# Foldable mini quadcopter

**Who and why**
- For beginners aged 14 and up who fly indoors and in the garden and carry the craft in a pocket or bag.
- A cheap product: price decides the sale. 200,000 a year.

**Size and mass**
- Ready to fly: within 130 × 130 mm over the turning propellers, and 160 × 160 mm with everything fitted.
- Folded: within 90 × 90 × 40 mm. Loose items may be packed beside it.
- Under 50 g.

**Flight**
- 3.7 V supply, about 8 W in hover, 0.13 h (just under 8 minutes) per charge.
- Lift of at least 1.5 times its weight on a fresh charge.
- Holds its height with the sticks released.
- Flies from our existing 2.4 GHz handset out to 100 m.
- The pilot can see at dusk which way it points.

**Handling and abuse**
- Folds and unfolds by hand, without tools, and stays open in flight.
- Drifting into a wall must not bring the blades against it.
- A 10 N upward push under any rotor must do no damage.
- Survives a 1 m drop on to a hard floor.
- Dry use, 0 to 40 °C.

**Must fit**
- Our USB charging lead, which ends in a two-pin BT2.0 connector. Charging is done off the craft, and owners swap in a spare without tools.

**Range and spares**
- Two colourways, told apart from above.
- Few kinds of spare part, and few tools to keep running.

**Who makes it**
- We are a toy maker with a toolroom, stamping, turning, blow and injection moulding, wire forming, painting and printing, and hand assembly lines. Local suppliers cover electronics, small motors, batteries, rubber, foam, magnets and fasteners.

---

**1. What each rotor has to do**

I budget 41 g, so each rotor carries 41 × 9.81 / 4 = 0.10 N in hover. The 10 N push under a rotor is a hundred times the hover thrust. The 1 m drop is harsher still: its 0.4 J would need 40 mm of give to stay at 10 N. Handling sizes the structure, and hover power sizes the rotors.

**2. Why the arms fold, and why sideways**

A rigid frame within the folded 90 mm, with a 36 mm body between its rotors, leaves (90 − 36) / 2 = 27 mm for each. Ideal hover power goes with 1/diameter, so against 48 mm rotors it needs 48/27 = 1.8 times the power and flies about 4.4 minutes. The arms must fold.

Folding them up about a level hinge would put the 10 N push on the latch: 10 N × 21 mm = 210 mN·m. A vertical hinge takes that push across its cheeks, and the latch only holds the arm against sideways knocks and the motor's torque.

The front arms swing back 115° and the rear arms forward 100°. The two rotor axes of a side then stand 15.6 mm apart beside the waist. With the blades turned 31° to the body, their centre lines lie 7.1 mm apart, so they pass side by side at one height.

**3. Rotors between the body and the 130 mm limit**

Rotor axes 77 mm apart with 48 mm propellers span 125 mm. The blade tips pass about 3 mm outside the canopy's shoulder. A 55 mm propeller on a 75 mm square would also span 130 mm, but it would reach 2 mm over that shoulder, which stands almost level with the blades.

- **Power:** a 48 mm disc needs ideally 0.48 W for 0.10 N. I allow 0.56 mN·m at 20,000 rpm, or 1.17 W at the shaft.
- **Motor:** a bought 7 × 16 mm coreless brushed motor gives 0.71 mN·m/A, is rated at 0.6 mN·m and peaks at 1.2. It drives the propeller directly and runs in its own bearings. Brushless motors would last longer, but each needs a three-phase driver, which a cheap craft can't carry.
- **Full throttle:** 26,500 rpm gives (26.5/20)² = 1.76 times the hover thrust. It takes 0.98 mN·m, above the continuous rating, so it is for short bursts.
- **Propeller:** two PP blades, so that they lie along the folded body. Diagonal rotors turn alike and neighbours oppositely, which needs two hands of propeller.

**4. Holding an arm open without loose springs**

A metal pin and a coil spring at each hinge would add eight pieces per craft, or 1.6 million a year. The shells do both jobs instead.

- The arm's eye turns on a 4.8 mm sleeve of the lower shell with 0.15 mm of play. A 3 mm post of the upper shell enters the sleeve and takes a screw from below.
- A leaf moulded in the lower shell tapers from 1.35 to 0.9 mm. Its tooth bears on one flank of a groove in the eye and wedges the arm against its stop.
- I estimate release at 20 to 30 mN·m, about 1.2 N on the pod. That is over 16 times the motor's peak torque, yet the arm gives way in a crash.

**5. One arm for four corners**

The eye carries folded-position grooves for both hands and both swings, so one ABS arm serves everywhere. Its beam is a channel, open below, 5.5 mm wide and 5.7 mm deep with walls of about 1 mm, and it hides the motor's leads. At its root the 10 N push gives 10 × 15.5 = 155 N·mm. With 46 mm⁴ and 3.4 mm to the lower edge, that is about 11 MPa, against roughly 40 MPa for ABS. The pod ends in a foot, so there is no separate landing gear.

**6. A bumper that comes off**

A full ring at 31 mm radius would cut into the body, whose front corner is only about 27 mm from the rotor axis at the blades' height. The guard is therefore an outward arc of 106° on two struts. Its 2.3 mm rail lies level with the blades, at 31.2 mm; at 24.7 mm a table edge or a finger would pass over it to them. A push on the rail then has a lever of 31.2 − 16.4 = 14.8 mm over the struts instead of 8.3 mm. For the stress of 1.7 mm struts under the lower rail they need 1.7 × ∛(14.8/8.3) = 2.06 mm, and get 2.1 mm. When the arms fold it would run into the body, so it pulls off downward over the foot. A small barb holds it, at an estimated 5 N. PP suits the thin rods and the barb.

**7. A body in two halves, with colour on top**

Two black ABS shells with 1 mm walls close round the hinges. A separate ABS canopy carries the colour, so a colourway changes one moulding. Red and blue lamps shine through two PS eyes and a white one through a PS nose lens, all at the front, so the pilot sees where the nose points. From behind none of them shows, so a green lamp looks out of the tail. The shells' seam halves its opening, which therefore needs no slide.

**8. Swapping the cell**

- The motors' peak is 4 × 1.7 = 6.8 A. A 300 mAh, 25C cell gives 7.5 A, and the BT2.0 plug carries 9 A.
- The cell lies in a cage under the flight board, near the rotors' centre.
- A door with two tongues and a moulded latch opens by thumb, which the age group allows.
- The socket hangs on a 28 mm pigtail, so the plugs are joined outside the body.

**9. Board and leads**

- One two-layer FR4 board sits on the cage. It carries the controller, sensors, radio and four motor switches. A 31 mm wire is a quarter wave at 2.4 GHz.
- Open-cell foam over the barometer keeps draughts from upsetting the height hold.
- The side button shuts off the logic supply, which stops all four motors.
- Each motor's leads pass under the arm's eye in a 1.6 mm gap, round a 6 mm seat. Folding draws about 7 mm of lead (3.5 mm radius × 2 rad), which a loop in the body supplies. Clips grip the leads before their soldered ends.

**Making**
- Shells, canopy, door, arms, lenses, guards and propellers: injection moulded. At 200,000 craft and 800,000 arms a year the tools pay back. The shapes need draft, even walls and few undercuts.
- Lower shell: windows below the detent teeth let the mould form their undersides. Only the nose bore and the button's hole need slides.
- Insulator, cell pads and barometer foam: die cut.
- Flight board: etched, then populated and reflowed.
- Bought: motors, cell, plugs, lamps, switch, antenna, barometer and eight 1.4 mm tapping screws.

**Assembly**
1. Fit the nose lens, lamps, insulator and front pad in the lower shell.
2. Press the motors into the arms, set the arms on their sleeves and clip the leads.
3. Tilt the board in, button first, screw it down and solder the leads from above.
4. Build the eyes, canopy and foam on to the upper shell.
5. Close the body and drive four hinge screws from below.
6. Join the plugs, fit the cell and door, then the propellers and guards.

For service, propellers and guards pull off. Four screws free an arm, whose motor leads are then unsoldered.

**Check against the brief**
- 130 mm over propellers: met, 125 mm.
- 160 mm with everything fitted: met, about 142 mm.
- Folded 90 × 90 × 40 mm: met, about 80 × 78 × 35 mm with guards off.
- Under 50 g: not shown yet. I budget 41 g, but worked from the volumes of the mouldings it comes nearer 46 g, only 4 g inside the limit; the populated board and the leads have to be weighed.
- 8 W for 0.13 h: missed at the 46 g worked from the volumes; at 41 g to be tested. There 2.1 A × 3.7 V = 7.8 W, and the flight uses 0.27 of 0.30 Ah. At 46 g both would be missed, and the hover torque, 0.63 mN·m, would pass the motor's rated 0.6. The mouldings must lose 46 − 41 = 5 g; which walls can be thinned without failing the 10 N push or the drop has to be worked out.
- Lift of 1.5: to be tested. I estimate 1.76 fresh at 41 g, or 1.57 at 46 g, but only 1.45 at 3.5 V.
- Height hold and 100 m range: to be tested. The radio must use the existing handset's protocol, which the buyer has yet to give.
- Direction at dusk: red, blue and white lamps provided in front, and a green one for the view from behind, where the others don't show. Visibility to be tested.
- Tool-free folding: met, as the guards pull off and the arms swing by hand. Staying open: an estimated 20 mN·m against the motor's 1.2; detent force, creep of the leaf and wear to be tested.
- Walls: a flat wall or a straight table edge meets the guards over 7 mm before the blades, as the rail lies level with them. How far the PP struts bend at drifting speed has to be worked out, and they must be thickened if that closes the gap. Where a finger can still come in from above, under the rail or beside the arc, the blades must be tested at full throttle and made softer if they cut.
- 10 N push: the arm's beam holds at 11 MPa against roughly 40, even if the channel's sharp corners double it. Cheeks and screws are to be tested.
- 1 m drop: to be tested.
- Dry use, 0 to 40 °C: no seals are fitted; the cell's output in the cold is to be tested.
- Tool-free swap: met, by the thumb latch and the plug. Charging lead: it fits if it ends in a BT2.0 socket of the same polarity, as the cell carries the plug; the buyer must confirm both.
- Two colourways: only the canopy changes, but the model has it in red alone; the second colour must be chosen.
- Few spares and tools: met for arms and guards, one kind each. Propellers and eyes need two.
- Cheap: not costed. Parts, tools and assembly must be priced before release, against a target to be asked of the buyer.

The model below still has the heavy mouldings, and its blades are untried against a finger. Both hold up its release, the blades first because they can hurt someone.

design.py (build123d, millimetres) builds the pieces and their assembly, and ends with product, the parts list, where each made piece names the folder of its shop programs. Part 1 of 2:

FILE: design.py
"""Folding mini quadcopter: nose toward -y, left side toward +x, feet on z = 0."""
import functools
from math import atan, cos, degrees, hypot, pi, radians, sin, tan

from build123d import *


# ---- Axes
ROTOR_SPAN = 77  # side of the square of rotor axes
ARM_LENGTH = 21  # hinge to rotor
FRONT_ANGLE, FRONT_SWING = -35, 115  # left arm from +x when open, and its swing to folded
REAR_ANGLE, REAR_SWING = 23, -100

# ---- Mouldings and screws
WALL, DRAFT = 1.0, 1.0
SCREW_D, SCREW_HEAD_D, SCREW_HEAD_H = 1.4, 2.7, 1.2  # tapping screws
PILOT_D, CLEAR_D, BOSS_D = 1.1, 1.6, 3.2
SHORT_SCREW, LONG_SCREW = 4, 5

# ---- Body. From nose to tail: x and y at the seam, lean of the upper wall, x and y of the flat belly, straight share of the belly's curve
SEAM_Z, KEEL_Z, FLANK_Z, SEAM_STEP = 16, 5, 23.5, 0.25
PLAN = [
    (0, -39, 3, 0, -27, 0.38),
    (7, -38.3, 2, 5, -26.8, 0.35),
    (12.3, -35.8, 1.5, 9, -26, 0.3),
    (15.9, -30.6, 1, 11.8, -24, 0.18),
    (17.6, -23.5, 1, 13, -20, 0.06),
    (18.1, -14, 1, 13.4, -12, 0.05),
    (17.9, -2, 1, 13.4, -2, 0.05),
    (17, 10, 1, 13, 8, 0.06),
    (15.1, 21, 1, 12.2, 17, 0.07),
    (11.9, 30.3, 1.5, 9.6, 23, 0.2),
    (7.6, 37.2, 2, 6, 26, 0.4),
    (3.6, 40.6, 2, 2.8, 26.8, 0.5),
    (0, 41.4, 2, 0, 27, 0.5),
]
FLANK_FROM, FLANK_TO, FLANK_RAKE, FLANK_PLAY = -16.8, 21, 0.8, 0.15  # the lower shell rises to the wing cases between these y
TAB_Y, TAB_W, TAB_H = 2.6, 3, 1.8  # a tab of each wing case dips into the flank
# The back: y, height of the spine, x and z of the back's edge, x and z of the wing case's lower edge
BACK = [
    (-23, 26.8, 13.2, 26.5, 17.5, 24.7),
    (-8, 32.2, 11.8, 29.6, 17.8, 24.8),
    (5, 33.3, 9.8, 30.2, 17.2, 24.8),
    (18, 32.8, 7.8, 29.6, 15.4, 24.8),
    (31, 30.4, 4.8, 28.4, 11.4, 24.2),
    (44, 26.6, 1.6, 26.2, 5.4, 23.2),
]
BACK_STEP = 0.7
# The canopy's dome: y, height of the crown, fall at DOME_HALF to each side
DOME = [(-43, 20.6, 6.0), (-33, 28.3, 9.4), (-22, 32.5, 10.6), (-9, 34.6, 9.6), (6, 35.2, 9.6), (22, 34.4, 11.0)]
DOME_HALF, CANOPY_T, CANOPY_LAP = 20, 1.15, 0.3
BROW, SHOULDER, WAIST, APEX = (6.4, -38, 24.4), (17.3, -22, 30.4), (12.2, -7.8, 31.1), (0.7, 17.6)  # the canopy's corners
CANOPY_SCREWS = [(-25, 26.4), (3, 29.9)]  # y, and z of the boss's foot
DECK_WINDOW = [(-9, -20), (9, -20), (8.5, -9), (-8.5, -9)]
CHEEKBONE = (12.4, -34.9, 20.2)  # with BROW and SHOULDER it sets the eye's facet
EYE = [(-0.7, -5), (2, 4.6), (7.9, 6.7), (18.6, 2), (21.6, -5)]  # along the canopy's edge, and down from it
PUPIL = [(3.4, 2.2), (4, 4.2), (7.8, 5.6), (11.4, 3.9), (12, 2.2)]
LENS_T, LENS_PLAY, LEDGE, PUPIL_DEPTH = 1.1, 0.12, 1.0, 0.25
BUTTON_Y, BUTTON_D, BUTTON_HOLE_D, BUTTON_TIP = -4, 2, 2.4, 18.9  # the power button stands out of the left flank
PEG_X, PEG_Y, PEG_Z, PEG_D = 12.9, -25.4, 3.4, 2.4

# ---- Hinges
LUG_HALF, LUG_END, LUG_R, LUG_ROOT = 5.5, 5.8, 4.2, 14
LUG_Z0, LUG_Z1, LUG_BEVEL, LUG_BEVEL_H = 11.6, 22.2, 1.0, 1.6
FORK_R, FORK_FLOOR, FORK_PLAY = 4.5, 12.7, 0.15
EYE_R, LEAD_IN = 4.3, 0.3
# The arm turns on a sleeve of the lower cheek; the upper cheek's post enters the sleeve and takes the screw
PIVOT_D, PIVOT_PLAY, PIVOT_DRAFT, SEAT_D, EYE_Z1, END_PLAY = 4.8, 0.15, 0.6, 6, 20.7, 0.1
POST_D, POST_PLAY, POST_Z, HEAD_Z = 3.0, 0.08, 14.8, 13.7
# The detent: a tapered leaf stands in a well of the lower cheek, and its tooth bears on one flank of a V-groove in the eye
WELL_W, WELL_Z = 6.8, 11
LEAF_W, LEAF_TAPER, LEAF_ROOT_T, LEAF_TIP_T, LEAF_GAP, LEAF_ROOT_R = 5.6, 6, 1.35, 0.9, 0.3, 0.6
TOOTH_Z, TOOTH_W, TOOTH_LAND, TOOTH_FLANK = 19.5, 1.9, 0.3, 35  # the flank's angle to the eye's rim
TOOTH_IN, TOOTH_BITE, GROOVE_DEPTH = 0.55, 0.3, 0.45  # drawn unbent: past the pivot's play the leaf is bent 0.48 on the rim and 0.23 in a groove

# ---- Arms
BEAM_W, BEAM_Z0, BEAM_Z1 = 5.5, 14.3, 20
POD_D, POD_Z0, POD_Z1 = 9.1, 6.3, 22.4
FOOT_D, FOOT_TIP_R = 5.8, 2.0
DUCT_W, DUCT_OUT, DUCT_WALL = 3.7, 6.1, 0.9
WINDOW_W, MARK_X, MARK_D, MARK_DEPTH = 3.3, 8.6, 3.4, 0.08  # the window and the round mark in the beam's top
CHANNEL_FROM, KEEPER_X, KEEPER_Z = 5.2, 11.5, 17
LEDGE_Z, LEDGE_W, PARAPET_Z = 16.4, 0.6, 17.9  # the guard's catch holds on the ledge; the leads cross the parapet above it
SLOT_W = DUCT_W - 2 * DUCT_WALL

# ---- Motors: coreless 7 x 16 with a 1 mm shaft
CAN_D, CAN_L, CAN_Z, CAN_GRIP = 7, 16, 8.5, 0.06
CAN_SEAT, RIB_R, RIB_GRIP = 2.5, 0.35, 0.14
SHAFT_D, SHAFT_Z1, SHAFT_GRIP, COLLAR_D, COLLAR_H = 1.0, 32, 0.03, 2.2, 0.7

# ---- Propellers. Blade: radius, chord, and how far its middle lies ahead
PROP_HUB_D, PROP_Z0, PROP_Z1, BLADE_Z = 4.6, 28, 35, 31.2
PITCH, ROOT_PITCH = 25, 30
BLADE_T, NOSE_T, TRAIL_T = 0.95, 0.4, 0.3  # at the crest and at the two edges
FILL_T, FILL_SHARE = 0.8, 0.2  # a wall that fills, reached at this share of the chord from each edge
BLADE = [(1.2, 3.2, 0), (4, 4.2, -0.1), (8, 6.6, -0.3), (12, 8.3, -0.4), (16, 8.8, -0.4), (19.5, 7.9, -0.3), (22, 5.9, -0.2), (23.4, 3.6, -0.1), (24, 1.5, 0)]
DIMPLE_D = 1.5
PARK_ANGLE = 31  # of the blades to the body when the arms are folded

# ---- Guards
SLEEVE_D, SLEEVE_Z0, SLEEVE_GRIP, GUARD_OFF = 10.9, 10.7, 0.04, 26
CATCH_W, CATCH_T, CATCH_Z0, CATCH_Z1, CATCH_BARB, CATCH_RAMP = 2.2, 1.0, 12.3, 17.5, 0.45, 0.2
LOOP_T = 1.3  # the loop's end, which the catch stands on
STRUT_D, STRUT_Z, STRUT_ANGLE, STRUT_BEND, STRUT_RISE = 2.1, 16.4, 35, 5, 72
RAIL_D, RAIL_Z, RAIL_R = 2.3, BLADE_Z, 30.6  # level with the blades
GUSSET_W = 1.3
GUSSET_FOOT = (RAIL_R - GUSSET_W, RAIL_Z - GUSSET_W * tan(radians(STRUT_RISE)))
RAIL = [(0, 31.4, 0.7), (17, 31.2, 0.4), (STRUT_ANGLE, RAIL_R, 0), (45, 31, 0.2), (53, 32.3, 0.7)]  # angle from the arm, radius, rise

# ---- Cell, its cage and its door
CELL_W, CELL_L, CELL_T, CELL_Y, CELL_Z = 20.5, 32, 8, 2.6, 7  # the whole pack: an 802030 pouch and its protection board
BAY_PLAY, TAIL_PLAY, BAY_DRAFT, SHEET_T, BAR_W = 0.4, 0.2, 0.7, 0.3, 4
DOOR_HALF, DOOR_FROM, DOOR_TO, DOOR_PLAY, DOOR_T = 11.15, -23, 19.3, 0.15, 1.15
OVERTRAVEL = 0.4  # the door goes in so much further than flush, so that its barb clicks over the rim
LATCH_W, LATCH_T, LATCH_GAP, LATCH_H, BARB, BARB_PLAY = 6, 1.0, 2.0, 9, 0.8, 0.15
TONGUE_X, TONGUE_W, TONGUE_L = 8.3, 3, 1.4
VENT_W, VENT_L, VENT_PITCH = 1.4, 7, 3.6
PAD_W, PAD_L, PAD_T, PAD_SQUEEZE, END_PAD_X = 14, 8, 1.5, 0.35, -2.8  # one foam pad under the cell, and one before it
LEAD_GATE = (4.9, 9.6)  # the gap in the cage's front wall for the cell's leads
# BT2.0 plug and socket, each on its own lead: they are joined outside and stowed before the cell
PLUG_W, PLUG_T, PLUG_L, PLUG_NOSE, PLUG_PITCH, PLUG_Y = 6.2, 3.4, 6.5, 3, 2.6, -19.2

# ---- Flight board and what stands on it
BOARD_W, BOARD_FROM, BOARD_TO, BOARD_T, BOARD_Z, BOARD_CORNER = 29, -21, 18, 0.8, 19.8, 2.5
BOARD_SCREWS, BOARD_RESTS, BOARD_HOLE_D = (-10, 13), (-10, 9), 1.7
WIRE_HOLE_D, SUPPLY_HOLE_D, PAD_PITCH, LEAD_D, CELL_LEAD_D = 0.8, 1.0, 2.0, 0.6, 1.1
MOTOR_PADS = {"front": (12.3, -17), "rear": (12.3, 14)}  # middle of each pair, on the left
LEAD_CLIPS, CLIP_Z, GRIP_W = {"front": (15.5, -14.5), "rear": (10.4, 23.2)}, 14.5, 1.1  # a slot of GRIP_W pinches a pair of leads
EYE_PADS, NOSE_PADS, TAIL_PADS, SUPPLY_PADS = (7.8, -19.2), (2.6, -19.2), (0, 16.2), (-3, -17.8)
SWITCH_X, SWITCH_SIZE, SWITCH_PINS, SWITCH_THROW = 16, (3.5, 4.5, 3.5), (14.8, 3), 0.25  # its face; its pins' x and pitch
BAROMETER_AT, BAROMETER_SIZE, FOAM_W, FOAM_T = (7.6, -4.4), (2.5, 2, 0.95), 5, 4
ANTENNA_AT, ANTENNA_D, ANTENNA_RISE, ANTENNA_RUN = (3.8, 16.4), 0.7, 6, 25

# ---- Lamps: 3 mm leaded
LED_D, LED_FLANGE_D, LED_FLANGE_H, LED_L, LED_LEGS, LED_PITCH = 3, 3.8, 1, 5.2, 2.5, 2.54
EYE_LED = (9, -29.6, 18.2)
NOSE_Z, NOSE_LENS_D, NOSE_SEAT_Y, NOSE_LED_Y = 11.2, 5.2, -31.6, -28
NOSE_FACE_Y, NOSE_RAKE, NOSE_PANE_T = -36.1, 38, 1.0
TAIL_LED_Y = 36.2  # the tail lamp's axis lies in the seam, and its tip is flush with the tail

BASE = (Align.CENTER, Align.CENTER, Align.MIN)
FLOOR_Z = KEEL_Z + WALL
DOOR_Z = FLOOR_Z - DOOR_T
CAGE_Z = CELL_Z + CELL_T + SHEET_T
CAGE_HALF, CAGE_FROM, CAGE_TO = CELL_W / 2 + BAY_PLAY, CELL_Y - CELL_L / 2 - PAD_T + PAD_SQUEEZE, CELL_Y + CELL_L / 2 + TAIL_PLAY
LATCH_END, BARB_Z = DOOR_TO + 2 * LATCH_T + LATCH_GAP, FLOOR_Z + BARB_PLAY
BOARD_TOP = BOARD_Z + BOARD_T
BUTTON_Z = BOARD_Z - SWITCH_SIZE[2] / 2
PIVOT_Z1 = EYE_Z1 + END_PLAY
LEAF_X = -EYE_R - LEAF_GAP
TOOTH_OFFSET = (GROOVE_DEPTH - TOOTH_BITE) / tan(radians(TOOTH_FLANK))


def polar(radius, angle):
    return radius * cos(radians(angle)), radius * sin(radians(angle))


def hinge_place(end, angle):
    """The left hinge at the front (-1) or rear (1): x runs along the open arm."""
    dx, dy = polar(ARM_LENGTH, angle)
    return Pos(ROTOR_SPAN / 2 - dx, end * ROTOR_SPAN / 2 - dy) * Rot(0, 0, angle)


HINGES = [(hinge_place(-1, FRONT_ANGLE), FRONT_SWING), (hinge_place(1, REAR_ANGLE), REAR_SWING)]


def hand_of(swing):
    """1 if an arm folds anticlockwise, -1 if clockwise."""
    return 1 if swing > 0 else -1


def both_sides(shapes):
    return [*shapes, *(s.mirror(Plane.YZ) for s in shapes)]


def pin(d, z0, z1, at=(0, 0), draft=DRAFT):
    """A round of diameter d at z0 that narrows toward z1 by the draft."""
    plane = Plane((*at, z0), z_dir=(0, 0, 1 if z1 > z0 else -1))
    if not draft:
        return Solid.make_cylinder(d / 2, abs(z1 - z0), plane)
    return Solid.make_cone(d / 2, d / 2 - abs(z1 - z0) * tan(radians(draft)), abs(z1 - z0), plane)


def grown(points, by):
    """A polygon with every side moved outward."""
    sides = list(zip(points, [*points[1:], points[0]]))
    hand = 1 if sum(a[0] * b[1] - a[1] * b[0] for a, b in sides) > 0 else -1
    out = [Vector(b[1] - a[1], a[0] - b[0]).normalized() * hand for a, b in sides]
    return [tuple(Vector(p) + (out[k - 1] + out[k]) * by / (1 + out[k - 1].dot(out[k])))[:2] for k, p in enumerate(points)]


def prism(points, z0, z1, draft=DRAFT, plane=Plane.XY):
    """A polygon at z0 that narrows toward z1 by the draft."""
    far = grown(points, -abs(z1 - z0) * tan(radians(draft)))
    rings = [[plane.from_local_coords((*p, z)) for p in ring] for ring, z in ((points, z0), (far, z1))]
    sides = [[rings[0][k - 1], rings[0][k], rings[1][k], rings[1][k - 1]] for k in range(len(points))]
    return Solid(Shell([Face(Wire.make_polygon(corners)) for corners in (*rings, *sides)])).fix()


def slab(x0, x1, y0, y1, z0, z1, draft=DRAFT):
    return prism([(x0, y0), (x1, y0), (x1, y1), (x0, y1)], z0, z1, draft)


# ---- The skin
def plan_normals():
    points = [(-PLAN[1][0], PLAN[1][1]), *(row[:2] for row in PLAN), (-PLAN[-2][0], PLAN[-2][1])]
    return [Vector(b[1] - a[1], a[0] - b[0]).normalized() for a, b in zip(points, points[2:])]


def ring(half, z):
    """A closed, symmetric outline through the left side's points."""
    points = [(p.X, p.Y, z) for p in half[::-1]] + [(-p.X, p.Y, z) for p in half[1:-1]]
    steps = [hypot(a[0] - b[0], a[1] - b[1]) for a, b in zip(PLAN, PLAN[1:])]
    steps = steps[::-1] + steps
    return Wire([Edge.make_spline(points, periodic=True, parameters=[sum(steps[:k]) for k in range(len(steps) + 1)])])


def eye_plane(side=1):
    """On the left (1) or right eye's facet: x along the canopy's edge, y down the facet, z into the body."""
    brow, shoulder, cheekbone = (Vector(side * x, y, z) for x, y, z in (BROW, SHOULDER, CHEEKBONE))
    along = (shoulder - brow) * side
    return Plane(brow, x_dir=along, z_dir=along.cross(cheekbone - brow))


def shoulder_plane():
    return Plane(BROW, z_dir=(Vector(SHOULDER) - Vector(BROW)).cross(Vector(WAIST) - Vector(BROW)))


@functools.cache
def hull(inset):
    """The upper shell's side wall, with the two eye facets."""
    rings = [ring([Vector(row[:2]) - n * (inset + (z - SEAM_Z) * tan(radians(row[2]))) for row, n in zip(PLAN, plan_normals())], z) for z in (SEAM_Z - 2, 38)]
    facet = prism([(-14, -16), (36, -16), (36, 14), (-14, 14)], inset, -14, 0, eye_plane())
    return Solid.make_loft(rings, ruled=True).cut(facet).cut(facet.mirror(Plane.YZ))


@functools.cache
def belly(inset):
    """The lower shell's body, from above the flanks down to the flat belly."""
    rings, depth, top = [], SEAM_Z - KEEL_Z, FLANK_Z + 2
    for k in range(12):
        z = top + (KEEL_Z + inset - top) * k / 11
        t, half = (SEAM_Z - z) / depth, []
        for (x, y, _, keel_x, keel_y, straight), n in zip(PLAN, plan_normals()):
            rim = Vector(x, y) - n * SEAM_STEP
            run, low = Vector(keel_x, keel_y) - rim, max(t, 0)
            slope = run.dot(n) / depth * (straight + 3 * (1 - straight) * low**2)
            half.append(rim + run * (straight * t + (1 - straight) * low**3) - n * inset * hypot(1, slope))
        rings.append(ring(half, z))
    return Solid.make_loft(rings)


@functools.cache
def back(inset):
    """All under the ridged back and the two wing cases."""
    sections = []
    for y, spine, edge_x, edge_z, wing_x, wing_z in BACK:
        drop = inset * 1.1
        top, edge = Vector(0, y, spine - drop), Vector(edge_x - 0.7 * inset, y, edge_z - drop - 0.2 * inset)
        root = Vector(edge_x + 0.4 - 0.3 * inset, y, edge_z - BACK_STEP - drop + 0.15 * inset)
        rim = Vector(wing_x - 0.75 * inset, y, wing_z - 0.75 * inset)
        past = rim + Vector(2, 0, -2.6)
        foot = Vector(past.X + 3, y, SEAM_Z - 4)
        left = [Edge.make_line(top, edge), Edge.make_line(edge, root), Edge.make_spline([root, rim, past], parameters=[0, 0.7, 1]), Edge.make_line(past, foot)]
        sections.append(Wire([*left, Edge.make_line(foot, (-foot.X, y, foot.Z)), *(e.mirror(Plane.YZ) for e in left[::-1])]))
    return Solid.make_loft(sections)


@functools.cache
def roof(drop=0):
    """All under the canopy's dome and its two flared shoulders, lowered by drop."""
    if drop:
        return roof().moved(Pos(0, 0, -drop))
    sections = []
    for y, crown, fall in DOME:
        ends = [(s * DOME_HALF, y, crown - fall) for s in (1, -1)]
        feet = [(s * DOME_HALF, y, 8) for s in (1, -1)]
        sections.append(Wire([Edge.make_spline([ends[0], (0, y, crown), ends[1]]), Edge.make_line(ends[1], feet[1]), Edge.make_line(feet[1], feet[0]), Edge.make_line(feet[0], ends[0])]))
    shoulder = slab(5, DOME_HALF + 3, -41, -4, 9, 45, 0).split(shoulder_plane(), Keep.BOTTOM)
    return Solid.make_loft(sections).fuse(*both_sides([shoulder]))


def shield(inset):
    """The canopy's plan behind its shoulders: a V that runs to the apex."""
    left = [(DOME_HALF + 1.5, -42), (DOME_HALF + 1.5, -28), WAIST[:2], APEX]
    plan = left + [(-x, y) for x, y in left[::-1]]
    if inset > 0:
        plan = left[:-1] + [(0, APEX[1] + 1.5)] + plan[5:]
    return prism(grown(plan, 0.35 - inset), SEAM_Z - 5, 40)


@functools.cache
def upper_body(inset):
    head = roof(CANOPY_T * (1 + inset)) & shield(inset)
    return back(inset).fuse(head) & hull(inset)


def flank_band(play=0):
    """Where the lower shell's side walls stand above the seam."""
    tab = [(TAB_Y + TAB_W / 2, FLANK_Z), (TAB_Y + TAB_W / 2 - 0.2, FLANK_Z - TAB_H), (TAB_Y - TAB_W / 2 + 0.2, FLANK_Z - TAB_H), (TAB_Y - TAB_W / 2, FLANK_Z)]
    outline = [(FLANK_FROM, SEAM_Z), (FLANK_TO, SEAM_Z), (FLANK_TO - FLANK_RAKE, FLANK_Z), *tab, (FLANK_FROM + FLANK_RAKE, FLANK_Z)]
    return prism(grown(outline, play), -40, 40, 0, Plane.YZ)


# ---- Hinge lugs, each about its own hinge with x along the open arm
def lug_outline(z, inset):
    with BuildSketch(Plane.XY.offset(z)) as outline:
        with Locations(((LUG_END - LUG_ROOT) / 2, 0)):
            Rectangle(LUG_END + LUG_ROOT - 2 * inset, 2 * (LUG_HALF - inset))
        fillet(outline.vertices().group_by(Axis.X)[-1], LUG_R - inset)
    return outline.sketch.face().outer_wire()


def lug(levels):
    return Solid.make_loft([lug_outline(z, inset) for z, inset in levels], ruled=True)


def fork_gap(swing, eye_z, beam_z):
    """The room of the arm's eye and of its beam's swing, from the seam up or down; its two sides are the arm's stops."""
    hand, half, reach = hand_of(swing), BEAM_W / 2 + 0.03, LUG_END + 1.5
    folded = [tuple(Vector(x, hand * half).rotate(Axis.Z, swing))[:2] for x in (reach, 0)]
    sweep = [(0, -hand * half), (reach, -hand * half), polar(reach + 3, swing / 2), *folded]
    return [pin(2 * FORK_R + 0.04, SEAM_Z, eye_z, draft=0.5), prism(sweep, SEAM_Z, beam_z, 0.5)]


def neck(z):
    """The hollow that leads from a fork into the body."""
    start = 1 - EYE_R if z > SEAM_Z else -1
    return slab(-LUG_ROOT - 1, start, WALL - LUG_HALF + 0.1, LUG_HALF - WALL - 0.1, SEAM_Z, z)


def upper_fork(swing):
    return [*fork_gap(swing, PIVOT_Z1, BEAM_Z1 + FORK_PLAY), neck(LUG_Z1 - 1.2)]


def lower_fork(swing):
    well = slab(-LUG_ROOT - 1, -SEAT_D / 2 - 0.2, -WELL_W / 2, WELL_W / 2, FORK_FLOOR + 0.1, WELL_Z)
    return [*fork_gap(swing, FORK_FLOOR, FORK_FLOOR), neck(FORK_FLOOR), well]


def pivot():
    """The seat that the arm's eye lies on, and the sleeve with its lead-in."""
    top_d = PIVOT_D - 2 * (PIVOT_Z1 - LEAD_IN - BEAM_Z0) * tan(radians(PIVOT_DRAFT))
    return [pin(SEAT_D, FORK_FLOOR, BEAM_Z0), pin(PIVOT_D, BEAM_Z0, PIVOT_Z1 - LEAD_IN, draft=PIVOT_DRAFT), pin(top_d, PIVOT_Z1 - LEAD_IN, PIVOT_Z1, draft=30)]


def vee(depth, angle=180, offset=0):
    """The plan of the tooth or of a groove: it reaches depth into the eye's rim at that angle, and lies offset along it."""
    out = LEAF_GAP + 0.1
    half = TOOTH_LAND / 2 + (depth + out) / tan(radians(TOOTH_FLANK))
    corners = [(EYE_R - depth, -TOOTH_LAND / 2), (EYE_R + out, -half), (EYE_R + out, half), (EYE_R - depth, TOOTH_LAND / 2)]
    return [tuple(Vector(x, y + offset).rotate(Axis.Z, angle))[:2] for x, y in corners]


def tooth_window(swing):
    """The mould reaches the tooth's underside through this window. It runs along the leaf's face and leaves the root whole."""
    y = hand_of(swing) * TOOTH_OFFSET
    return slab(LEAF_X - 0.01, -SEAT_D / 2 - 0.3, y - 1.15, y + 1.15, WELL_Z - WALL - 0.2, TOOTH_Z, 0.5)


@functools.cache
def detent_leaf(swing):
    """The tooth lies to one side of the groove's middle, so that it wedges the arm against its stop."""
    y, foot, lean = hand_of(swing) * TOOTH_OFFSET, LEAF_ROOT_R + 0.1, (EYE_Z1 - WELL_Z) * tan(radians(0.5))
    front, rear = LEAF_X + foot, LEAF_X - LEAF_ROOT_T - foot
    with BuildPart() as leaf:
        with BuildSketch(Plane.XZ) as side:
            Polygon((rear, WELL_Z - 0.3), (front, WELL_Z - 0.3), (front, WELL_Z), (LEAF_X, WELL_Z), (LEAF_X - lean, EYE_Z1),
                    (LEAF_X - lean - LEAF_TIP_T, EYE_Z1), (LEAF_X - LEAF_ROOT_T, WELL_Z), (rear, WELL_Z), align=None)
            fillet(side.vertices().group_by(Axis.Y)[1].sort_by(Axis.X)[1:3], LEAF_ROOT_R)
        extrude(amount=LEAF_W, both=True)
        add(slab(rear - 2, front + 2, -LEAF_W / 2, LEAF_W / 2, WELL_Z - 0.5, EYE_Z1 + 1, LEAF_TAPER), mode=Mode.INTERSECT)
        # The tooth on its stem; its top is bevelled to let the arm down past it
        add(slab(LEAF_X - 0.4, LEAF_X + 0.1, y - TOOTH_W / 2, y + TOOTH_W / 2, WELL_Z - 0.2, TOOTH_Z, 0))
        tooth = prism(vee(TOOTH_IN, offset=-y), TOOTH_Z, EYE_Z1, 0) & slab(rear, 0, y - TOOTH_W / 2, y + TOOTH_W / 2, WELL_Z, EYE_Z1 + 1, 0)
        add(tooth.split(Plane((TOOTH_IN - EYE_R - LEAD_IN, 0, EYE_Z1), z_dir=(1, 0, 1)), Keep.BOTTOM))
        add(tooth_window(swing), mode=Mode.SUBTRACT)
    return leaf.part.solid()


def at_hinges(feature):
    """feature(swing) gives solids about one hinge; this sets them at all four."""
    return both_sides([solid.moved(place) for place, swing in HINGES for solid in feature(swing)])


def eye_notch(inset, depth):
    return both_sides([prism(grown(EYE, -inset), -3, depth, 0, eye_plane())])


def eye_notches():
    """The rebate that each lens lies in, and the opening behind it."""
    opening = [*grown(EYE, -LEDGE)[1:3], (15.5, 2.3), (18.8, -5), (0.4, -5)]
    return eye_notch(0, LENS_T) + both_sides([prism(opening, 0, LENS_T + WALL + 0.3, 0, eye_plane())])


def above(z):
    return slab(-60, 60, -70, 70, z, z + 50, 0)


def tail_bore():
    """The tail lamp's opening, which the seam halves so that both moulds open."""
    return Solid.make_cylinder(LED_D / 2 + 0.1, 10, Plane((0, TAIL_LED_Y, SEAM_Z), x_dir=(0, 0, 1), z_dir=(0, 1, 0)))


def foam_cup(inset=0):
    """It hangs from the deck, under the canopy, and carries the barometer's foam."""
    return pin(FOAM_W + 0.2 - 2 * inset, BOARD_TOP + FOAM_T + inset, 38, BAROMETER_AT, -DRAFT)


@functools.cache
def make_upper_shell():
    bevel_z, lean = LUG_Z1 - LUG_BEVEL_H, tan(radians(DRAFT))
    with BuildPart() as shell:
        add(upper_body(0))
        # Upper cheeks, bevelled
        add(at_hinges(lambda swing: [lug([(SEAM_Z - 1, -lean), (bevel_z, (bevel_z - SEAM_Z) * lean), (LUG_Z1, LUG_BEVEL)])]))
        add(upper_body(WALL), mode=Mode.SUBTRACT)
        # Ledges behind the eyes
        for ledge in both_sides([prism(grown([(1.2, 0), *EYE[1:3], (17, 2.8), (17, 0)], 0.7), LENS_T / 2, LENS_T + WALL, 0, eye_plane())]):
            add(ledge & upper_body(WALL / 2))
        add(eye_notches(), mode=Mode.SUBTRACT)
        # Cups for the canopy's bosses and for the barometer's foam, and a window in the deck under it
        for y, z in CANOPY_SCREWS:
            add(pin(BOSS_D + 2 * WALL, z - WALL, 38, (0, y), -DRAFT) & upper_body(WALL / 2))
            add([pin(BOSS_D + 0.1, z, 38, (0, y), -DRAFT), pin(CLEAR_D, z - 2, z + 1, (0, y), 0)], mode=Mode.SUBTRACT)
        add(foam_cup() & upper_body(WALL / 2))
        add([foam_cup(WALL), prism(DECK_WINDOW, FLANK_Z + 1, 38, 0)], mode=Mode.SUBTRACT)
        # The seam, which steps up along the flanks, and the upper half of the tail lamp's opening
        split(bisect_by=Plane.XY.offset(SEAM_Z), keep=Keep.TOP)
        add([flank_band(FLANK_PLAY), tail_bore()], mode=Mode.SUBTRACT)
        # Forks
        add(at_hinges(upper_fork), mode=Mode.SUBTRACT)
        # Posts with their lead-ins and pilot holes
        add(at_hinges(lambda swing: [pin(POST_D, PIVOT_Z1, POST_Z + LEAD_IN, draft=PIVOT_DRAFT), pin(POST_D - 0.12, POST_Z + LEAD_IN, POST_Z, draft=30)]))
        add(at_hinges(lambda swing: [pin(PILOT_D, POST_Z, HEAD_Z + LONG_SCREW + 0.8, draft=0)]), mode=Mode.SUBTRACT)
    return shell.part


def canopy_blank():
    return roof() & shield(-CANOPY_LAP) & hull(0)


def canopy_bosses():
    return [pin(BOSS_D - 0.1, z, z + 4.6, (0, y), -DRAFT).cut(pin(PILOT_D, z, z + SHORT_SCREW - 0.3, (0, y), 0)) for y, z in CANOPY_SCREWS]


@functools.cache
def make_canopy():
    with BuildPart() as canopy:
        add(canopy_blank())
        add(roof(CANOPY_T), mode=Mode.SUBTRACT)
        add(canopy_bosses())
    return canopy.part


@functools.cache
def make_left_eye():
    """In the facet's own axes: z points into the body."""
    with BuildPart() as lens:
        with BuildSketch():
            Polygon(*grown(EYE, -LENS_PLAY)[::-1], align=None)
        extrude(amount=LENS_T)
        # The raised middle of the lens
        add(prism(PUPIL, 0, -PUPIL_DEPTH, 40))
        # Its top edge is bevelled to lie under the canopy, which locks it in
        split(bisect_by=Plane(eye_plane().location.inverse() * Pos(0, 0, -CANOPY_T - LENS_PLAY) * shoulder_plane().location), keep=Keep.BOTTOM)
    return lens.part


@functools.cache
def make_right_eye():
    with BuildPart() as lens:
        add(make_left_eye())
        mirror(about=Plane.YZ, mode=Mode.REPLACE)
    return lens.part


# ---- Lower shell
def door_opening():
    """The door's outline with the tab of its latch."""
    tab, end = LATCH_W / 2 + DOOR_PLAY, LATCH_END + DOOR_PLAY
    left = [(DOOR_HALF - 1, DOOR_FROM), (DOOR_HALF, DOOR_FROM + 1), (DOOR_HALF, DOOR_TO), (tab, DOOR_TO), (tab, end)]
    return left + [(-x, y) for x, y in left[::-1]]


def cell_room():
    """The bay, which the outer half of the mould cores from below: the cell's place, its leads', the latch's, and the door's with its overtravel."""
    return [
        slab(-CAGE_HALF, CAGE_HALF, CAGE_FROM, CAGE_TO, KEEL_Z, CAGE_Z, BAY_DRAFT),
        slab(*LEAD_GATE, CAGE_FROM - WALL - 0.5, CAGE_FROM + 1, KEEL_Z, CAGE_Z, BAY_DRAFT),
        slab(-LATCH_W / 2 - 0.4, LATCH_W / 2 + 0.4, CAGE_TO - 1, CAGE_TO + 2.4, KEEL_Z, CAGE_Z, BAY_DRAFT),
        prism(door_opening(), KEEL_Z - 1, FLOOR_Z + OVERTRAVEL, 0),
    ]


def cage_window():
    return slab(1.5 - CAGE_HALF, CAGE_HALF - 1.5, BOARD_SCREWS[0] + BAR_W / 2, BOARD_SCREWS[1] - BAR_W / 2, CAGE_Z - 1, CAGE_Z + WALL + 0.5, 0)


def nose_bore():
    """The nose lens's seat and the headlamp's bore, along y."""
    plane = Plane((0, -60, NOSE_Z), z_dir=(0, 1, 0))
    return Solid.make_cylinder(NOSE_LENS_D / 2 + 0.07, 60 + NOSE_SEAT_Y, plane).fuse(Solid.make_cylinder(LED_D / 2 + 0.1, 60 + NOSE_LED_Y, plane))


def button_hole():
    return Solid.make_cylinder(BUTTON_HOLE_D / 2, 30, Plane((SWITCH_X - 0.1, BUTTON_Y, BUTTON_Z), z_dir=(1, 0, 0)))


def lead_clip(x, y):
    """A slotted post that grips a motor's pair of leads between their slack and the board."""
    half = GRIP_W / 2 + WALL
    with BuildPart() as clip:
        add(slab(x - half, x + half, y - WALL / 2, y + WALL / 2, CLIP_Z + 1.5, KEEL_Z, -0.7))
        add(slab(x - GRIP_W / 2, x + GRIP_W / 2, y - 1, y + 1, CLIP_Z - LEAD_D / 2, CLIP_Z + 2, -0.5), mode=Mode.SUBTRACT)
    return clip.part


def lamp_post():
    """A slotted tube that holds the left eye's lamp by its flange."""
    x, y, z = EYE_LED
    with BuildPart() as post:
        add(pin(LED_FLANGE_D + 1.9, z + LED_FLANGE_H, KEEL_Z, (x, y), -0.7))
        add([pin(LED_FLANGE_D + 0.2, z, z + 2, (x, y), -DRAFT), pin(LED_D + 0.4, z, KEEL_Z, (x, y))], mode=Mode.SUBTRACT)
        add(slab(x - 0.9, x + 0.9, y, y + 5, KEEL_Z, z + 2, -0.7), mode=Mode.SUBTRACT)
    return post.part


@functools.cache
def make_lower_shell():
    lean = tan(radians(DRAFT))
    with BuildPart() as shell:
        add(belly(0))
        # Lower cheeks, and the two pegs under the chin
        add(at_hinges(lambda swing: [lug([(SEAM_Z + 1, -lean), (LUG_Z0 + 0.4, (SEAM_Z - LUG_Z0) * lean), (LUG_Z0, 0.45)])]))
        # A keel under each cheek's root holds the detent's well
        add(at_hinges(lambda swing: [slab(-LUG_ROOT, -2, -WELL_W / 2 - 1.3, WELL_W / 2 + 1.3, LUG_Z0 + 0.1, WELL_Z - WALL, 28)]))
        with BuildPart(mode=Mode.PRIVATE) as peg:
            add(pin(PEG_D, 11, PEG_Z, (PEG_X, PEG_Y)))
            fillet(peg.edges().sort_by(Axis.Z)[0], 0.7)
        add(both_sides([peg.part]))
        add(belly(WALL), mode=Mode.SUBTRACT)
        add(above(SEAM_Z).cut(flank_band()), mode=Mode.SUBTRACT)
        # Pedestals, where the front wells reach past the wall
        pedestal = slab(LEAF_X - LEAF_ROOT_T - 0.8, LEAF_X, -LEAF_W / 2 - 0.2, LEAF_W / 2 + 0.2, WELL_Z, KEEL_Z, -DRAFT)
        add(both_sides([pedestal.moved(HINGES[0][0]) & belly(WALL / 2)]))
        # Forks; the leads pass round the seat, under the arm's eye
        add(at_hinges(lower_fork), mode=Mode.SUBTRACT)
        # Pivots, each bored for the upper shell's post and its screw
        add(at_hinges(lambda swing: pivot()))
        add(at_hinges(lambda swing: [pin(POST_D + POST_PLAY, PIVOT_Z1, POST_Z, draft=PIVOT_DRAFT), pin(POST_D + POST_PLAY + 0.3, PIVOT_Z1, PIVOT_Z1 - 2 * LEAD_IN, draft=27)]), mode=Mode.SUBTRACT)
        add(at_hinges(lambda swing: [pin(CLEAR_D, POST_Z, HEAD_Z, draft=-DRAFT), pin(SCREW_HEAD_D + 0.4, LUG_Z0, HEAD_Z)]), mode=Mode.SUBTRACT)
        # The detents
        add(at_hinges(lambda swing: [tooth_window(swing)]), mode=Mode.SUBTRACT)
        add(at_hinges(lambda swing: [detent_leaf(swing)]))
        # The cell's cage, which carries the board
        out = CAGE_HALF + WALL + 0.1
        inside = [slab(-out, out, CAGE_FROM - WALL, CAGE_TO + WALL + 0.1, FLOOR_Z - 0.3, CAGE_Z + WALL, BAY_DRAFT)]
        inside += [slab(-out - 1, out + 1, CAGE_FROM - WALL + 0.1, CAGE_TO + WALL + 0.6, FLOOR_Z - 0.3, FLOOR_Z + OVERTRAVEL + 0.9)]
        # Lamp posts, the leads' clips and the headlamp's saddle
        inside += both_sides([lamp_post(), *(lead_clip(*at) for at in LEAD_CLIPS.values())])
        inside += [slab(-NOSE_LENS_D / 2 - 1.1, NOSE_LENS_D / 2 + 1.1, -42, NOSE_LED_Y - LED_FLANGE_H + 0.1, KEEL_Z, NOSE_Z + NOSE_LENS_D / 2 + WALL, 0.7)]
        # A notched rib, which the tail lamp's flange is glued against
        inside += [slab(-LED_D / 2 - 1.2, LED_D / 2 + 1.2, TAIL_LED_Y + LED_FLANGE_H - 0.11, TAIL_LED_Y + LED_FLANGE_H + WALL + 0.1, KEEL_Z, SEAM_Z - 0.1, 0.7)]
        for feature in inside:
            add(feature & belly(WALL / 2))
        add([*cell_room(), cage_window()], mode=Mode.SUBTRACT)
        for y in BOARD_SCREWS:
            add(pin(BOSS_D, BOARD_Z, CAGE_Z + WALL, (0, y), -DRAFT))
            add(pin(PILOT_D, BOARD_Z, BOARD_TOP - SHORT_SCREW - 0.5, (0, y), 0.7), mode=Mode.SUBTRACT)
        add(both_sides([slab(CAGE_HALF - 0.1, CAGE_HALF + 0.85, y - 1, y + 1, CAGE_Z + WALL, BOARD_Z) for y in BOARD_RESTS]))
        add([nose_bore(), tail_bore(), button_hole()], mode=Mode.SUBTRACT)
    return shell.part


def nose_face(depth=0):
    """The nose lens's raked face, or a plane that depth behind it."""
    return Plane((0, NOSE_FACE_Y, NOSE_Z), z_dir=(0, -cos(radians(NOSE_RAKE)), -sin(radians(NOSE_RAKE)))).offset(-depth)


def lamp_room():
    """The nose lens's hollow. Its end is parallel to the face, so the beam leaves straight ahead."""
    radius = LED_D / 2 + 0.25
    bore = Solid.make_cone(radius, radius - 8 * tan(radians(DRAFT)), 8, Plane((0, NOSE_SEAT_Y, NOSE_Z), z_dir=(0, -1, 0)))
    return bore.split(nose_face(NOSE_PANE_T), Keep.BOTTOM)


@functools.cache
def make_nose_lens():
    with BuildPart() as lens:
        with BuildSketch(Plane.XZ.offset(-NOSE_SEAT_Y)):
            with Locations((0, NOSE_Z)):
                Circle(NOSE_LENS_D / 2)
        extrude(amount=9)
        split(bisect_by=nose_face(), keep=Keep.BOTTOM)
        add(lamp_room(), mode=Mode.SUBTRACT)
    return lens.part


@functools.cache
def make_door():
    """Two tongues in front and a U-shaped spring latch behind."""
    half, front, rear = DOOR_HALF - DOOR_PLAY, DOOR_FROM + DOOR_PLAY, DOOR_TO - DOOR_PLAY
    top, leg = KEEL_Z + LATCH_H, LATCH_END - LATCH_T
    with BuildPart() as door:
        with BuildSketch(Plane.XY.offset(DOOR_Z)) as plate:
            with Locations((0, (front + rear) / 2)):
                Rectangle(2 * half, rear - front)
            chamfer(plate.vertices().group_by(Axis.Y)[0], 1)
            with Locations((0, CELL_Y)), GridLocations(VENT_PITCH, PAD_L + VENT_L + 3, 5, 2):
                SlotOverall(VENT_L, VENT_W, rotation=90, mode=Mode.SUBTRACT)
        extrude(amount=DOOR_T)
        for x in (-TONGUE_X, TONGUE_X):
            with BuildSketch(Plane.YZ.offset(x)):
                Polygon((front - TONGUE_L, FLOOR_Z + 0.05), (front, FLOOR_Z + 0.05), (front, FLOOR_Z), (front + 2, FLOOR_Z), (front + 1, FLOOR_Z + 1.2), (front - TONGUE_L, FLOOR_Z + 1.2), align=None)
            extrude(amount=TONGUE_W / 2, both=True)
        # The latch: up, over and down again to a barb and a thumb tab
        outside = [(rear - 0.1, DOOR_Z), (rear + 0.05, top), (LATCH_END - 0.9, top), (LATCH_END, KEEL_Z - 1), (leg, KEEL_Z - 1), (leg - 0.85, top - LATCH_T), (rear + LATCH_T + 0.05, top - LATCH_T), (rear + LATCH_T - 0.1, DOOR_Z)]
        with BuildSketch(Plane.YZ) as spring:
            Polygon(*outside[::-1], align=None)
            fillet(spring.vertices().group_by(Axis.Y)[-1], 1.2)
            fillet(spring.vertices().filter_by_position(Axis.Y, top - LATCH_T - 0.01, top - LATCH_T + 0.01), 0.5)
            Polygon((leg + 0.3, BARB_Z), (LATCH_END + DOOR_PLAY + BARB, BARB_Z), (LATCH_END + DOOR_PLAY + BARB, BARB_Z + 0.3), (leg + 0.1, BARB_Z + 3.6), align=None)
        latch = extrude(amount=LATCH_W / 2, both=True, mode=Mode.PRIVATE)
        add(latch & slab(-LATCH_W / 2, LATCH_W / 2, rear - 1, LATCH_END + 2, KEEL_Z - 1, top + 1, 0.7))
    return door.part


# ---- Arm, about its hinge
def pod_d(z):
    """The pod's outside diameter: widest at the beam's top, where its mould parts."""
    return POD_D - 2 * abs(BEAM_Z1 - z) * tan(radians(0.55))


def lead_slot():
    """The slot down the pod's wall and duct, the window in the beam's top, and the ledge beneath it."""
    x, half = ARM_LENGTH - DUCT_OUT, WINDOW_W / 2
    return [
        slab(x + LEDGE_W + DUCT_WALL, ARM_LENGTH, -SLOT_W / 2 + 0.1, SLOT_W / 2 - 0.1, POD_Z0 + DUCT_WALL, POD_Z1 + 1, -0.5),
        slab(x - 0.4, x + LEDGE_W + DUCT_WALL, -half, half, PARAPET_Z, BEAM_Z1 + 0.01, -0.5),
        slab(x - 0.4, x + LEDGE_W, -half, half, LEDGE_Z, PARAPET_Z, -0.5),
    ]


def eye_grooves():
    """The open position's groove, then the folded ones for either end and side of the craft."""
    grooves = [prism(vee(GROOVE_DEPTH), BEAM_Z0, EYE_Z1, 0.5)]
    past = degrees(2 * TOOTH_OFFSET / EYE_R)  # here the tooth bears on the other flank, and holds the arm folded
    for swing in (FRONT_SWING, REAR_SWING):
        grooves += [prism(vee(GROOVE_DEPTH, 180 + s * (abs(swing) + past)), EYE_Z1, TOOTH_Z - LEAD_IN, 0.5) for s in (1, -1)]
    return grooves


@functools.cache
def make_arm():
    pod, seat_r, duct_x, roof_z = (ARM_LENGTH, 0), (CAN_D - CAN_GRIP) / 2, ARM_LENGTH - DUCT_OUT, BEAM_Z1 - WALL
    with BuildPart() as arm:
        # The eye, as deep as the beam; its crest lies inside the upper cheek
        with BuildSketch(Plane.XZ):
            bore, lean = (PIVOT_D + PIVOT_PLAY) / 2, (BEAM_Z1 - BEAM_Z0) * tan(radians(0.52))
            Polygon((0, BEAM_Z0), (EYE_R - lean - LEAD_IN, BEAM_Z0), (EYE_R - lean, BEAM_Z0 + LEAD_IN), (EYE_R, BEAM_Z1), (EYE_R - 0.01, EYE_Z1), (0, EYE_Z1), align=None)
        revolve(axis=Axis.Z)
        add(slab(2, ARM_LENGTH, -BEAM_W / 2, BEAM_W / 2, BEAM_Z1, BEAM_Z0, 0.5))
        # The leads' channel, whose level roof is rounded off at the eye's end, and the slotted rib that grips them
        with BuildSketch(Plane.XZ) as side:
            Polygon((CHANNEL_FROM, BEAM_Z0), (duct_x + 0.1, BEAM_Z0), (duct_x + 0.06, roof_z), (CHANNEL_FROM + 0.5, roof_z), align=None)
            fillet(side.vertices().group_by(Axis.Y)[-1].sort_by(Axis.X)[0], 1.5)
        channel = extrude(amount=BEAM_W, both=True, mode=Mode.PRIVATE)
        add(channel & slab(0, ARM_LENGTH, WALL - BEAM_W / 2, BEAM_W / 2 - WALL, BEAM_Z0, BEAM_Z1, 0.5), mode=Mode.SUBTRACT)
        for s in (1, -1):
            add(slab(KEEPER_X - WALL / 2, KEEPER_X + WALL / 2, s * GRIP_W / 2, s * (BEAM_W - WALL) / 2, roof_z, KEEPER_Z, 0.5))
        # Duct
        add(slab(duct_x, ARM_LENGTH, -DUCT_W / 2 - 0.05, DUCT_W / 2 + 0.05, LEDGE_Z, POD_Z0, 0.5))
        # Pod and foot
        with BuildSketch(Plane.XZ.shift_origin((ARM_LENGTH, 0, 0))) as outside:
            with BuildLine():
                Polyline((FOOT_D / 2, POD_Z0), (pod_d(POD_Z0) / 2 - LEAD_IN, POD_Z0), (pod_d(POD_Z0) / 2, POD_Z0 + LEAD_IN), (POD_D / 2, BEAM_Z1), (pod_d(POD_Z1) / 2, POD_Z1), (0, POD_Z1), (0, 0), (0.6, 0))
                Spline((0.6, 0), (FOOT_TIP_R, 1.3), (FOOT_D / 2, POD_Z0), tangents=[(1, 0), (0.06, 1)])
            make_face()
        revolve(axis=Axis((*pod, 0), (0, 0, 1)))
        # The motor's seat with its lead-in and ledge, and the foot's hollow
        with BuildSketch(Plane.XZ.shift_origin((ARM_LENGTH, 0, 0))):
            Polygon((0, 1.6), (0.9, 1.6), (1.8, POD_Z0 + DUCT_WALL), (seat_r - 0.6, POD_Z0 + DUCT_WALL), (seat_r - 0.55, CAN_Z), (seat_r, CAN_Z), (seat_r, CAN_Z + CAN_SEAT), (seat_r + 0.1, POD_Z1 - 0.3), (seat_r + 0.35, POD_Z1), (0, POD_Z1), align=None)
        revolve(axis=Axis((*pod, 0), (0, 0, 1)), mode=Mode.SUBTRACT)
        # Three crush ribs, drawn uncrushed and with a lead-in, grip the can
        rib_z = POD_Z1 - 1.5
        with Locations(pod), PolarLocations((CAN_D - RIB_GRIP) / 2 + RIB_R, 3):
            add([pin(2 * RIB_R, CAN_Z + CAN_SEAT - 1, rib_z, draft=0), pin(2 * RIB_R, rib_z, rib_z + 0.8, draft=18)])
        add(lead_slot(), mode=Mode.SUBTRACT)
        add(pin(MARK_D, BEAM_Z1, BEAM_Z1 - MARK_DEPTH, (MARK_X, 0)), mode=Mode.SUBTRACT)
        # The pivot's bore, tapered like its sleeve, and the detent's grooves
        add([pin(2 * bore, BEAM_Z0, EYE_Z1, draft=PIVOT_DRAFT), pin(2 * bore + 0.4, BEAM_Z0, BEAM_Z0 + 2 * LEAD_IN, draft=30)], mode=Mode.SUBTRACT)
        for groove in eye_grooves():
            add(groove, mode=Mode.SUBTRACT)
    return arm.part


# ---- Guard, about its rotor's axis
def strut_path():
    """Radius and height of a strut's start, the two ends of its bend, and its end in the rail."""
    rise = radians(STRUT_RISE)
    bend_z = STRUT_Z + STRUT_BEND * (1 - cos(rise))
    bend_r = RAIL_R - (RAIL_Z - bend_z) / tan(rise)
    return [(SLEEVE_D / 2 - 0.6, STRUT_Z), (bend_r - STRUT_BEND * sin(rise), STRUT_Z), (bend_r, bend_z), (RAIL_R, RAIL_Z)]


def rail_points():
    left = [(*polar(radius, angle), RAIL_Z + rise) for angle, radius, rise in RAIL]
    return [(x, -y, z) for x, y, z in left[:0:-1]] + left


def sleeve_room():
    """The pod's, the duct's and the beam's room in the sleeve."""
    return [
        pin(POD_D - SLEEVE_GRIP, BEAM_Z1, SLEEVE_Z0, draft=0.5),
        slab(-DUCT_OUT - 0.1, 0, -DUCT_W / 2 - 0.13, DUCT_W / 2 + 0.13, BEAM_Z0, SLEEVE_Z0, 0.5),
        slab(-9, 0, -DUCT_W / 2 - 0.13, DUCT_W / 2 + 0.13, BEAM_Z0, CATCH_Z0, 0.5),
        slab(-9, 0, -BEAM_W / 2 - 0.15, BEAM_W / 2 + 0.15, BEAM_Z0, BEAM_Z1 + 1, -DRAFT),
    ]


def catch_strip(x0, z1):
    """The width of the guard's catch, from x0 toward the pod."""
    return slab(x0, 1.3 - DUCT_OUT, -CATCH_W / 2 - 0.05, CATCH_W / 2 + 0.05, SLEEVE_Z0, z1, 0.5)

@functools.cache
def make_guard():
    start, low, high, end = strut_path()
    with BuildPart() as guard:
        # The sleeve, with a loop that keys on the pod's duct
        add([pin(SLEEVE_D, STRUT_Z, BEAM_Z1, draft=0.5), pin(SLEEVE_D, STRUT_Z, SLEEVE_Z0, draft=0.7)])
        add(slab(-DUCT_OUT - 0.1 - LOOP_T, 0, -BEAM_W / 2 - 0.08, BEAM_W / 2 + 0.08, BEAM_Z0, SLEEVE_Z0, 0.5))
        # The rail, whose rounded ends flare out and up
        with BuildPart(mode=Mode.PRIVATE) as rail:
            with BuildLine() as bow:
                Spline(*rail_points())
            with BuildSketch(Plane(bow.line @ 0, x_dir=Vector(0, 0, 1).cross(bow.line % 0).cross(bow.line % 0), z_dir=bow.line % 0)):
                Circle(RAIL_D / 2)
            sweep(path=bow.line)
            fillet([face.edge() for face in rail.faces().filter_by(GeomType.PLANE)], 0.8)
        add(rail.part)
        # Two struts in a V
        with BuildPart(mode=Mode.PRIVATE) as strut:
            with BuildLine(Plane.XZ) as path:
                Line(start, low)
                TangentArc(low, high, tangent=(1, 0))
                Line(high, end)
            with BuildSketch(Plane((start[0], 0, start[1]), x_dir=(0, 0, -1), z_dir=(1, 0, 0))):
                Circle(STRUT_D / 2)
            sweep(path=path.line)
            # A gusset fills the corner under the rail, so that the mould opens
            with BuildSketch(Plane.XZ):
                Polygon(GUSSET_FOOT, end, (GUSSET_FOOT[0] + 0.05, RAIL_Z), align=None)
            extrude(amount=STRUT_D / 2 + 0.03, both=True)
        add([strut.part.rotate(Axis.Z, a) for a in (-STRUT_ANGLE, STRUT_ANGLE)])
        add(sleeve_room(), mode=Mode.SUBTRACT)
        # A catch rises from the loop into the arm's channel, and its barb snaps on to the duct's ledge
        face, tip = -DUCT_OUT - 0.1, CATCH_BARB - DUCT_OUT
        with BuildSketch(Plane.XZ):
            Polygon((face - 0.06, SLEEVE_Z0), (face, LEDGE_Z), (tip, LEDGE_Z + CATCH_RAMP), (tip - 0.02, LEDGE_Z + CATCH_RAMP + 0.15), (face - 0.1, CATCH_Z1),
                    (face - CATCH_T + 0.25, CATCH_Z1), (face - CATCH_T - 0.05, CATCH_Z0 + 0.4), (face - LOOP_T, CATCH_Z0), (face - LOOP_T + 0.02, SLEEVE_Z0), align=None)
        catch = extrude(amount=CATCH_W, both=True, mode=Mode.PRIVATE)
        add(catch_strip(-9, CATCH_Z1), mode=Mode.SUBTRACT)
        add(catch & catch_strip(-9, CATCH_Z1))
    return guard.part


# ---- Propellers
def blade_chord(radius, chord, ahead, more=0):
    """Trailing and leading edge of the anticlockwise blade that lies along +x."""
    along = Vector(0, *polar(1, min(degrees(atan(PITCH / (2 * pi * radius))), ROOT_PITCH)))
    return [Vector(radius, 0, BLADE_Z) + along * (ahead + s * (chord / 2 + more)) for s in (-1, 1)]


@functools.cache
def make_propeller_a():
    """Turns anticlockwise, seen from above."""
    with BuildPart() as propeller:
        with BuildSketch(Plane.XZ) as hub:
            Polygon((0, PROP_Z0), (PROP_HUB_D / 2 - 0.1, PROP_Z0), (PROP_HUB_D / 2, BLADE_Z), (PROP_HUB_D / 2 - 0.1, PROP_Z1), (0, PROP_Z1), align=None)
            fillet(hub.vertices().group_by(Axis.Y)[-1].sort_by(Axis.X)[-1], 1.4)
        revolve(axis=Axis.Z)
        # Blade sections: flat below, arched above, and thin at both edges
        sections, nose, trail = [], Vector(0, 0, NOSE_T / 2), Vector(0, 0, TRAIL_T / 2)
        for radius, chord, ahead in BLADE:
            trailing, leading = blade_chord(radius, chord, ahead)
            shares, heights = [0, FILL_SHARE, 0.5, 1 - FILL_SHARE, 1], [NOSE_T, FILL_T + (NOSE_T - TRAIL_T) / 2, BLADE_T, FILL_T, TRAIL_T]
            top = Edge.make_spline([(leading - nose) * (1 - k) + (trailing - trail) * k + Vector(0, 0, t) for k, t in zip(shares, heights)], parameters=shares)
            sections.append(Wire([Edge.make_line(trailing - trail, leading - nose), Edge.make_line(leading - nose, leading + nose), top, Edge.make_line(trailing + trail, trailing - trail)]))
        with PolarLocations(0, 2):
            add(Solid.make_loft(sections))
        # The shaft's blind bore with its lead-in, and the dimple in the dome
        with BuildSketch(Plane.XZ):
            bore = (SHAFT_D - SHAFT_GRIP) / 2
            Polygon((0, PROP_Z0), (bore + 0.3, PROP_Z0), (bore, PROP_Z0 + 0.3), (bore, SHAFT_Z1), (0, SHAFT_Z1), align=None)
            Polygon((0, PROP_Z1 - 1.5), (DIMPLE_D / 2 - 0.2, PROP_Z1 - 1.5), (DIMPLE_D / 2 - 0.1, PROP_Z1), (0, PROP_Z1), align=None)
        revolve(axis=Axis.Z, mode=Mode.SUBTRACT)
    return propeller.part


@functools.cache
def make_propeller_b():
    """Turns clockwise."""
    with BuildPart() as propeller:
        add(make_propeller_a())
        mirror(about=Plane.XZ, mode=Mode.REPLACE)
    return propeller.part


# ---- Flight board and die-cut pieces
def pair(at, way=(1, 0)):
    """The two holes of a pair of leads."""
    return [(at[0] + s * way[0] * PAD_PITCH / 2, at[1] + s * way[1] * PAD_PITCH / 2) for s in (-1, 1)]


def lead_pads():
    """The board's holes for loose leads, by what they feed."""
    pads = {"nose": pair(NOSE_PADS), "tail": pair(TAIL_PADS), "supply": pair(SUPPLY_PADS)}
    for side, sx in (("left", 1), ("right", -1)):
        pads[f"{side} eye"] = [(sx * x, y) for x, y in pair(EYE_PADS)]
        for end, at in MOTOR_PADS.items():
            pads[f"{end} {side}"] = [(sx * x, y) for x, y in pair(at, (0, 1 if at[1] > 0 else -1))]
    return pads


def switch_pins():
    x, pitch = SWITCH_PINS
    return [(x, BUTTON_Y + s * pitch / 2) for s in (-1, 1)]


def board_outline():
    """A tab on the left carries the power switch."""
    left = [(BOARD_W / 2 - BOARD_CORNER, BOARD_FROM), (BOARD_W / 2, BOARD_FROM + BOARD_CORNER), (BOARD_W / 2, BOARD_TO - BOARD_CORNER), (BOARD_W / 2 - BOARD_CORNER, BOARD_TO)]
    half, ramp = SWITCH_SIZE[1] / 2 + 0.5, SWITCH_X - BOARD_W / 2
    tab = [(BOARD_W / 2, BUTTON_Y - half - ramp), (SWITCH_X, BUTTON_Y - half), (SWITCH_X, BUTTON_Y + half), (BOARD_W / 2, BUTTON_Y + half + ramp)]
    return left[:2] + tab + left[2:] + [(-x, y) for x, y in left[::-1]]


def make_board():
    with BuildPart() as board:
        with BuildSketch():
            Polygon(*board_outline(), align=None)
            with Locations(*[(0, y) for y in BOARD_SCREWS]):
                Circle(BOARD_HOLE_D / 2, mode=Mode.SUBTRACT)
            with Locations(*[at for holes in lead_pads().values() for at in holes], *switch_pins(), ANTENNA_AT):
                Circle(WIRE_HOLE_D / 2, mode=Mode.SUBTRACT)
            with Locations(*pair(SUPPLY_PADS)):
                Circle(SUPPLY_HOLE_D / 2, mode=Mode.SUBTRACT)
        extrude(amount=BOARD_T)
    return board.part


def make_die_cut(width, length, thickness):
    with BuildPart() as piece:
        with BuildSketch():
            RectangleRounded(width, length, 1)
        extrude(amount=thickness)
    return piece.part


def make_insulator():
    return make_die_cut(CELL_W - 1, CELL_L - 1, SHEET_T)


def make_cell_pad():
    return make_die_cut(PAD_W, PAD_L, PAD_T)


def make_barometer_foam():
    """Open-cell foam, drawn unsqueezed. Its top is stuck to the upper shell; its dry underside presses on the sensor, which breathes through it."""
    return make_die_cut(FOAM_W, FOAM_W, FOAM_T)


# ---- Bought parts
def make_motor_can():
    with BuildPart() as can:
        Cylinder(CAN_D / 2, CAN_L, align=BASE)
        fillet(can.edges().sort_by(Axis.Z)[-1], 0.5)
        chamfer(can.edges().sort_by(Axis.Z)[0], 0.15)
        with Locations((0, 0, CAN_L)):
            Cylinder(COLLAR_D / 2, COLLAR_H, align=BASE)
        with Locations((0, 0, 2)):
            Cylinder(SHAFT_D / 2 + 0.02, CAN_L, align=BASE, mode=Mode.SUBTRACT)
    return can.part


def make_motor_rotor():
    with BuildPart() as rotor:
        with Locations((0, 0, 2.05)):
            Cylinder(SHAFT_D / 2, SHAFT_Z1 - CAN_Z - 2.05, align=BASE)
        chamfer(rotor.edges().sort_by(Axis.Z)[-1], 0.15)
    return rotor.part


def make_screw(length):
    with BuildPart() as screw:
        with BuildSketch(Plane.XZ):
            Polygon((0, -length), (0.15, -length), (SCREW_D / 2, 1.1 - length), (SCREW_D / 2, 0), (SCREW_HEAD_D / 2, 0), (SCREW_HEAD_D / 2, 0.65), (0.95, SCREW_HEAD_H), (0, SCREW_HEAD_H), align=None)
        revolve(axis=Axis.Z)
        with BuildSketch(Plane.XY.offset(SCREW_HEAD_H)):
            Rectangle(1.5, 0.35)
            Rectangle(0.35, 1.5)
        extrude(amount=-0.7, mode=Mode.SUBTRACT)
    return screw.part


def make_led():
    with BuildPart() as led:
        Cylinder(LED_D / 2, LED_L, align=BASE)
        fillet(led.edges().sort_by(Axis.Z)[-1], LED_D / 2 - 0.1)
        Cylinder(LED_FLANGE_D / 2, LED_FLANGE_H, align=BASE)
        with Locations(*[(s * LED_PITCH / 2, 0, -LED_LEGS) for s in (-1, 1)]):
            Box(0.45, 0.45, LED_LEGS, align=BASE)
    return led.part


def make_cell():
    """A pouch cell with its protection board taped to the front end."""
    with BuildPart() as cell:
        Box(CELL_W, CELL_L, CELL_T, align=BASE)
        fillet(cell.edges().filter_by(Axis.Y), 1.2)
    return cell.part


def make_socket():
    """BT2.0 socket, keyed by two cut corners; it lies along +x from its mouth."""
    with BuildPart() as socket:
        Box(PLUG_L, PLUG_W, PLUG_T, align=(Align.MIN, Align.CENTER, Align.MIN))
        add(plug_nose(), mode=Mode.SUBTRACT)
    return socket.part


def plug_nose(grip=0):
    with BuildPart() as nose:
        with BuildSketch(Plane.YZ) as section:
            with Locations((0, PLUG_T / 2)):
                Rectangle(PLUG_W - 1 + grip, PLUG_T - 1 + grip)
            chamfer(section.vertices().group_by(Axis.Y)[-1], 0.6)
        extrude(amount=PLUG_NOSE)
    return nose.part


def make_plug():
    with BuildPart() as plug:
        Box(PLUG_L, PLUG_W, PLUG_T, align=(Align.MAX, Align.CENTER, Align.MIN))
        add(plug_nose(0.02))
    return plug.part


def make_switch_case():
    """A side-push tact switch. It hangs under the board, with its plunger's axis along x and its face at x = 0."""
    depth, width, height = SWITCH_SIZE
    with BuildPart() as case:
        Box(depth, width, height, align=(Align.MAX, Align.CENTER, Align.CENTER))
        with Locations(*[(x - SWITCH_X, y - BUTTON_Y, height / 2) for x, y in switch_pins()]):
            Box(0.5, 0.5, BOARD_T + 0.6, align=BASE)
        with BuildSketch(Plane.YZ):
            Circle(BUTTON_D / 2 + 0.03)
        extrude(amount=-depth / 2 - SWITCH_THROW, mode=Mode.SUBTRACT)
        with BuildSketch(Plane.YZ.offset(-depth / 2 - SWITCH_THROW)):
            Circle(BUTTON_D / 2 + 0.43)
        extrude(amount=SWITCH_THROW + 0.5, mode=Mode.SUBTRACT)
    return case.part
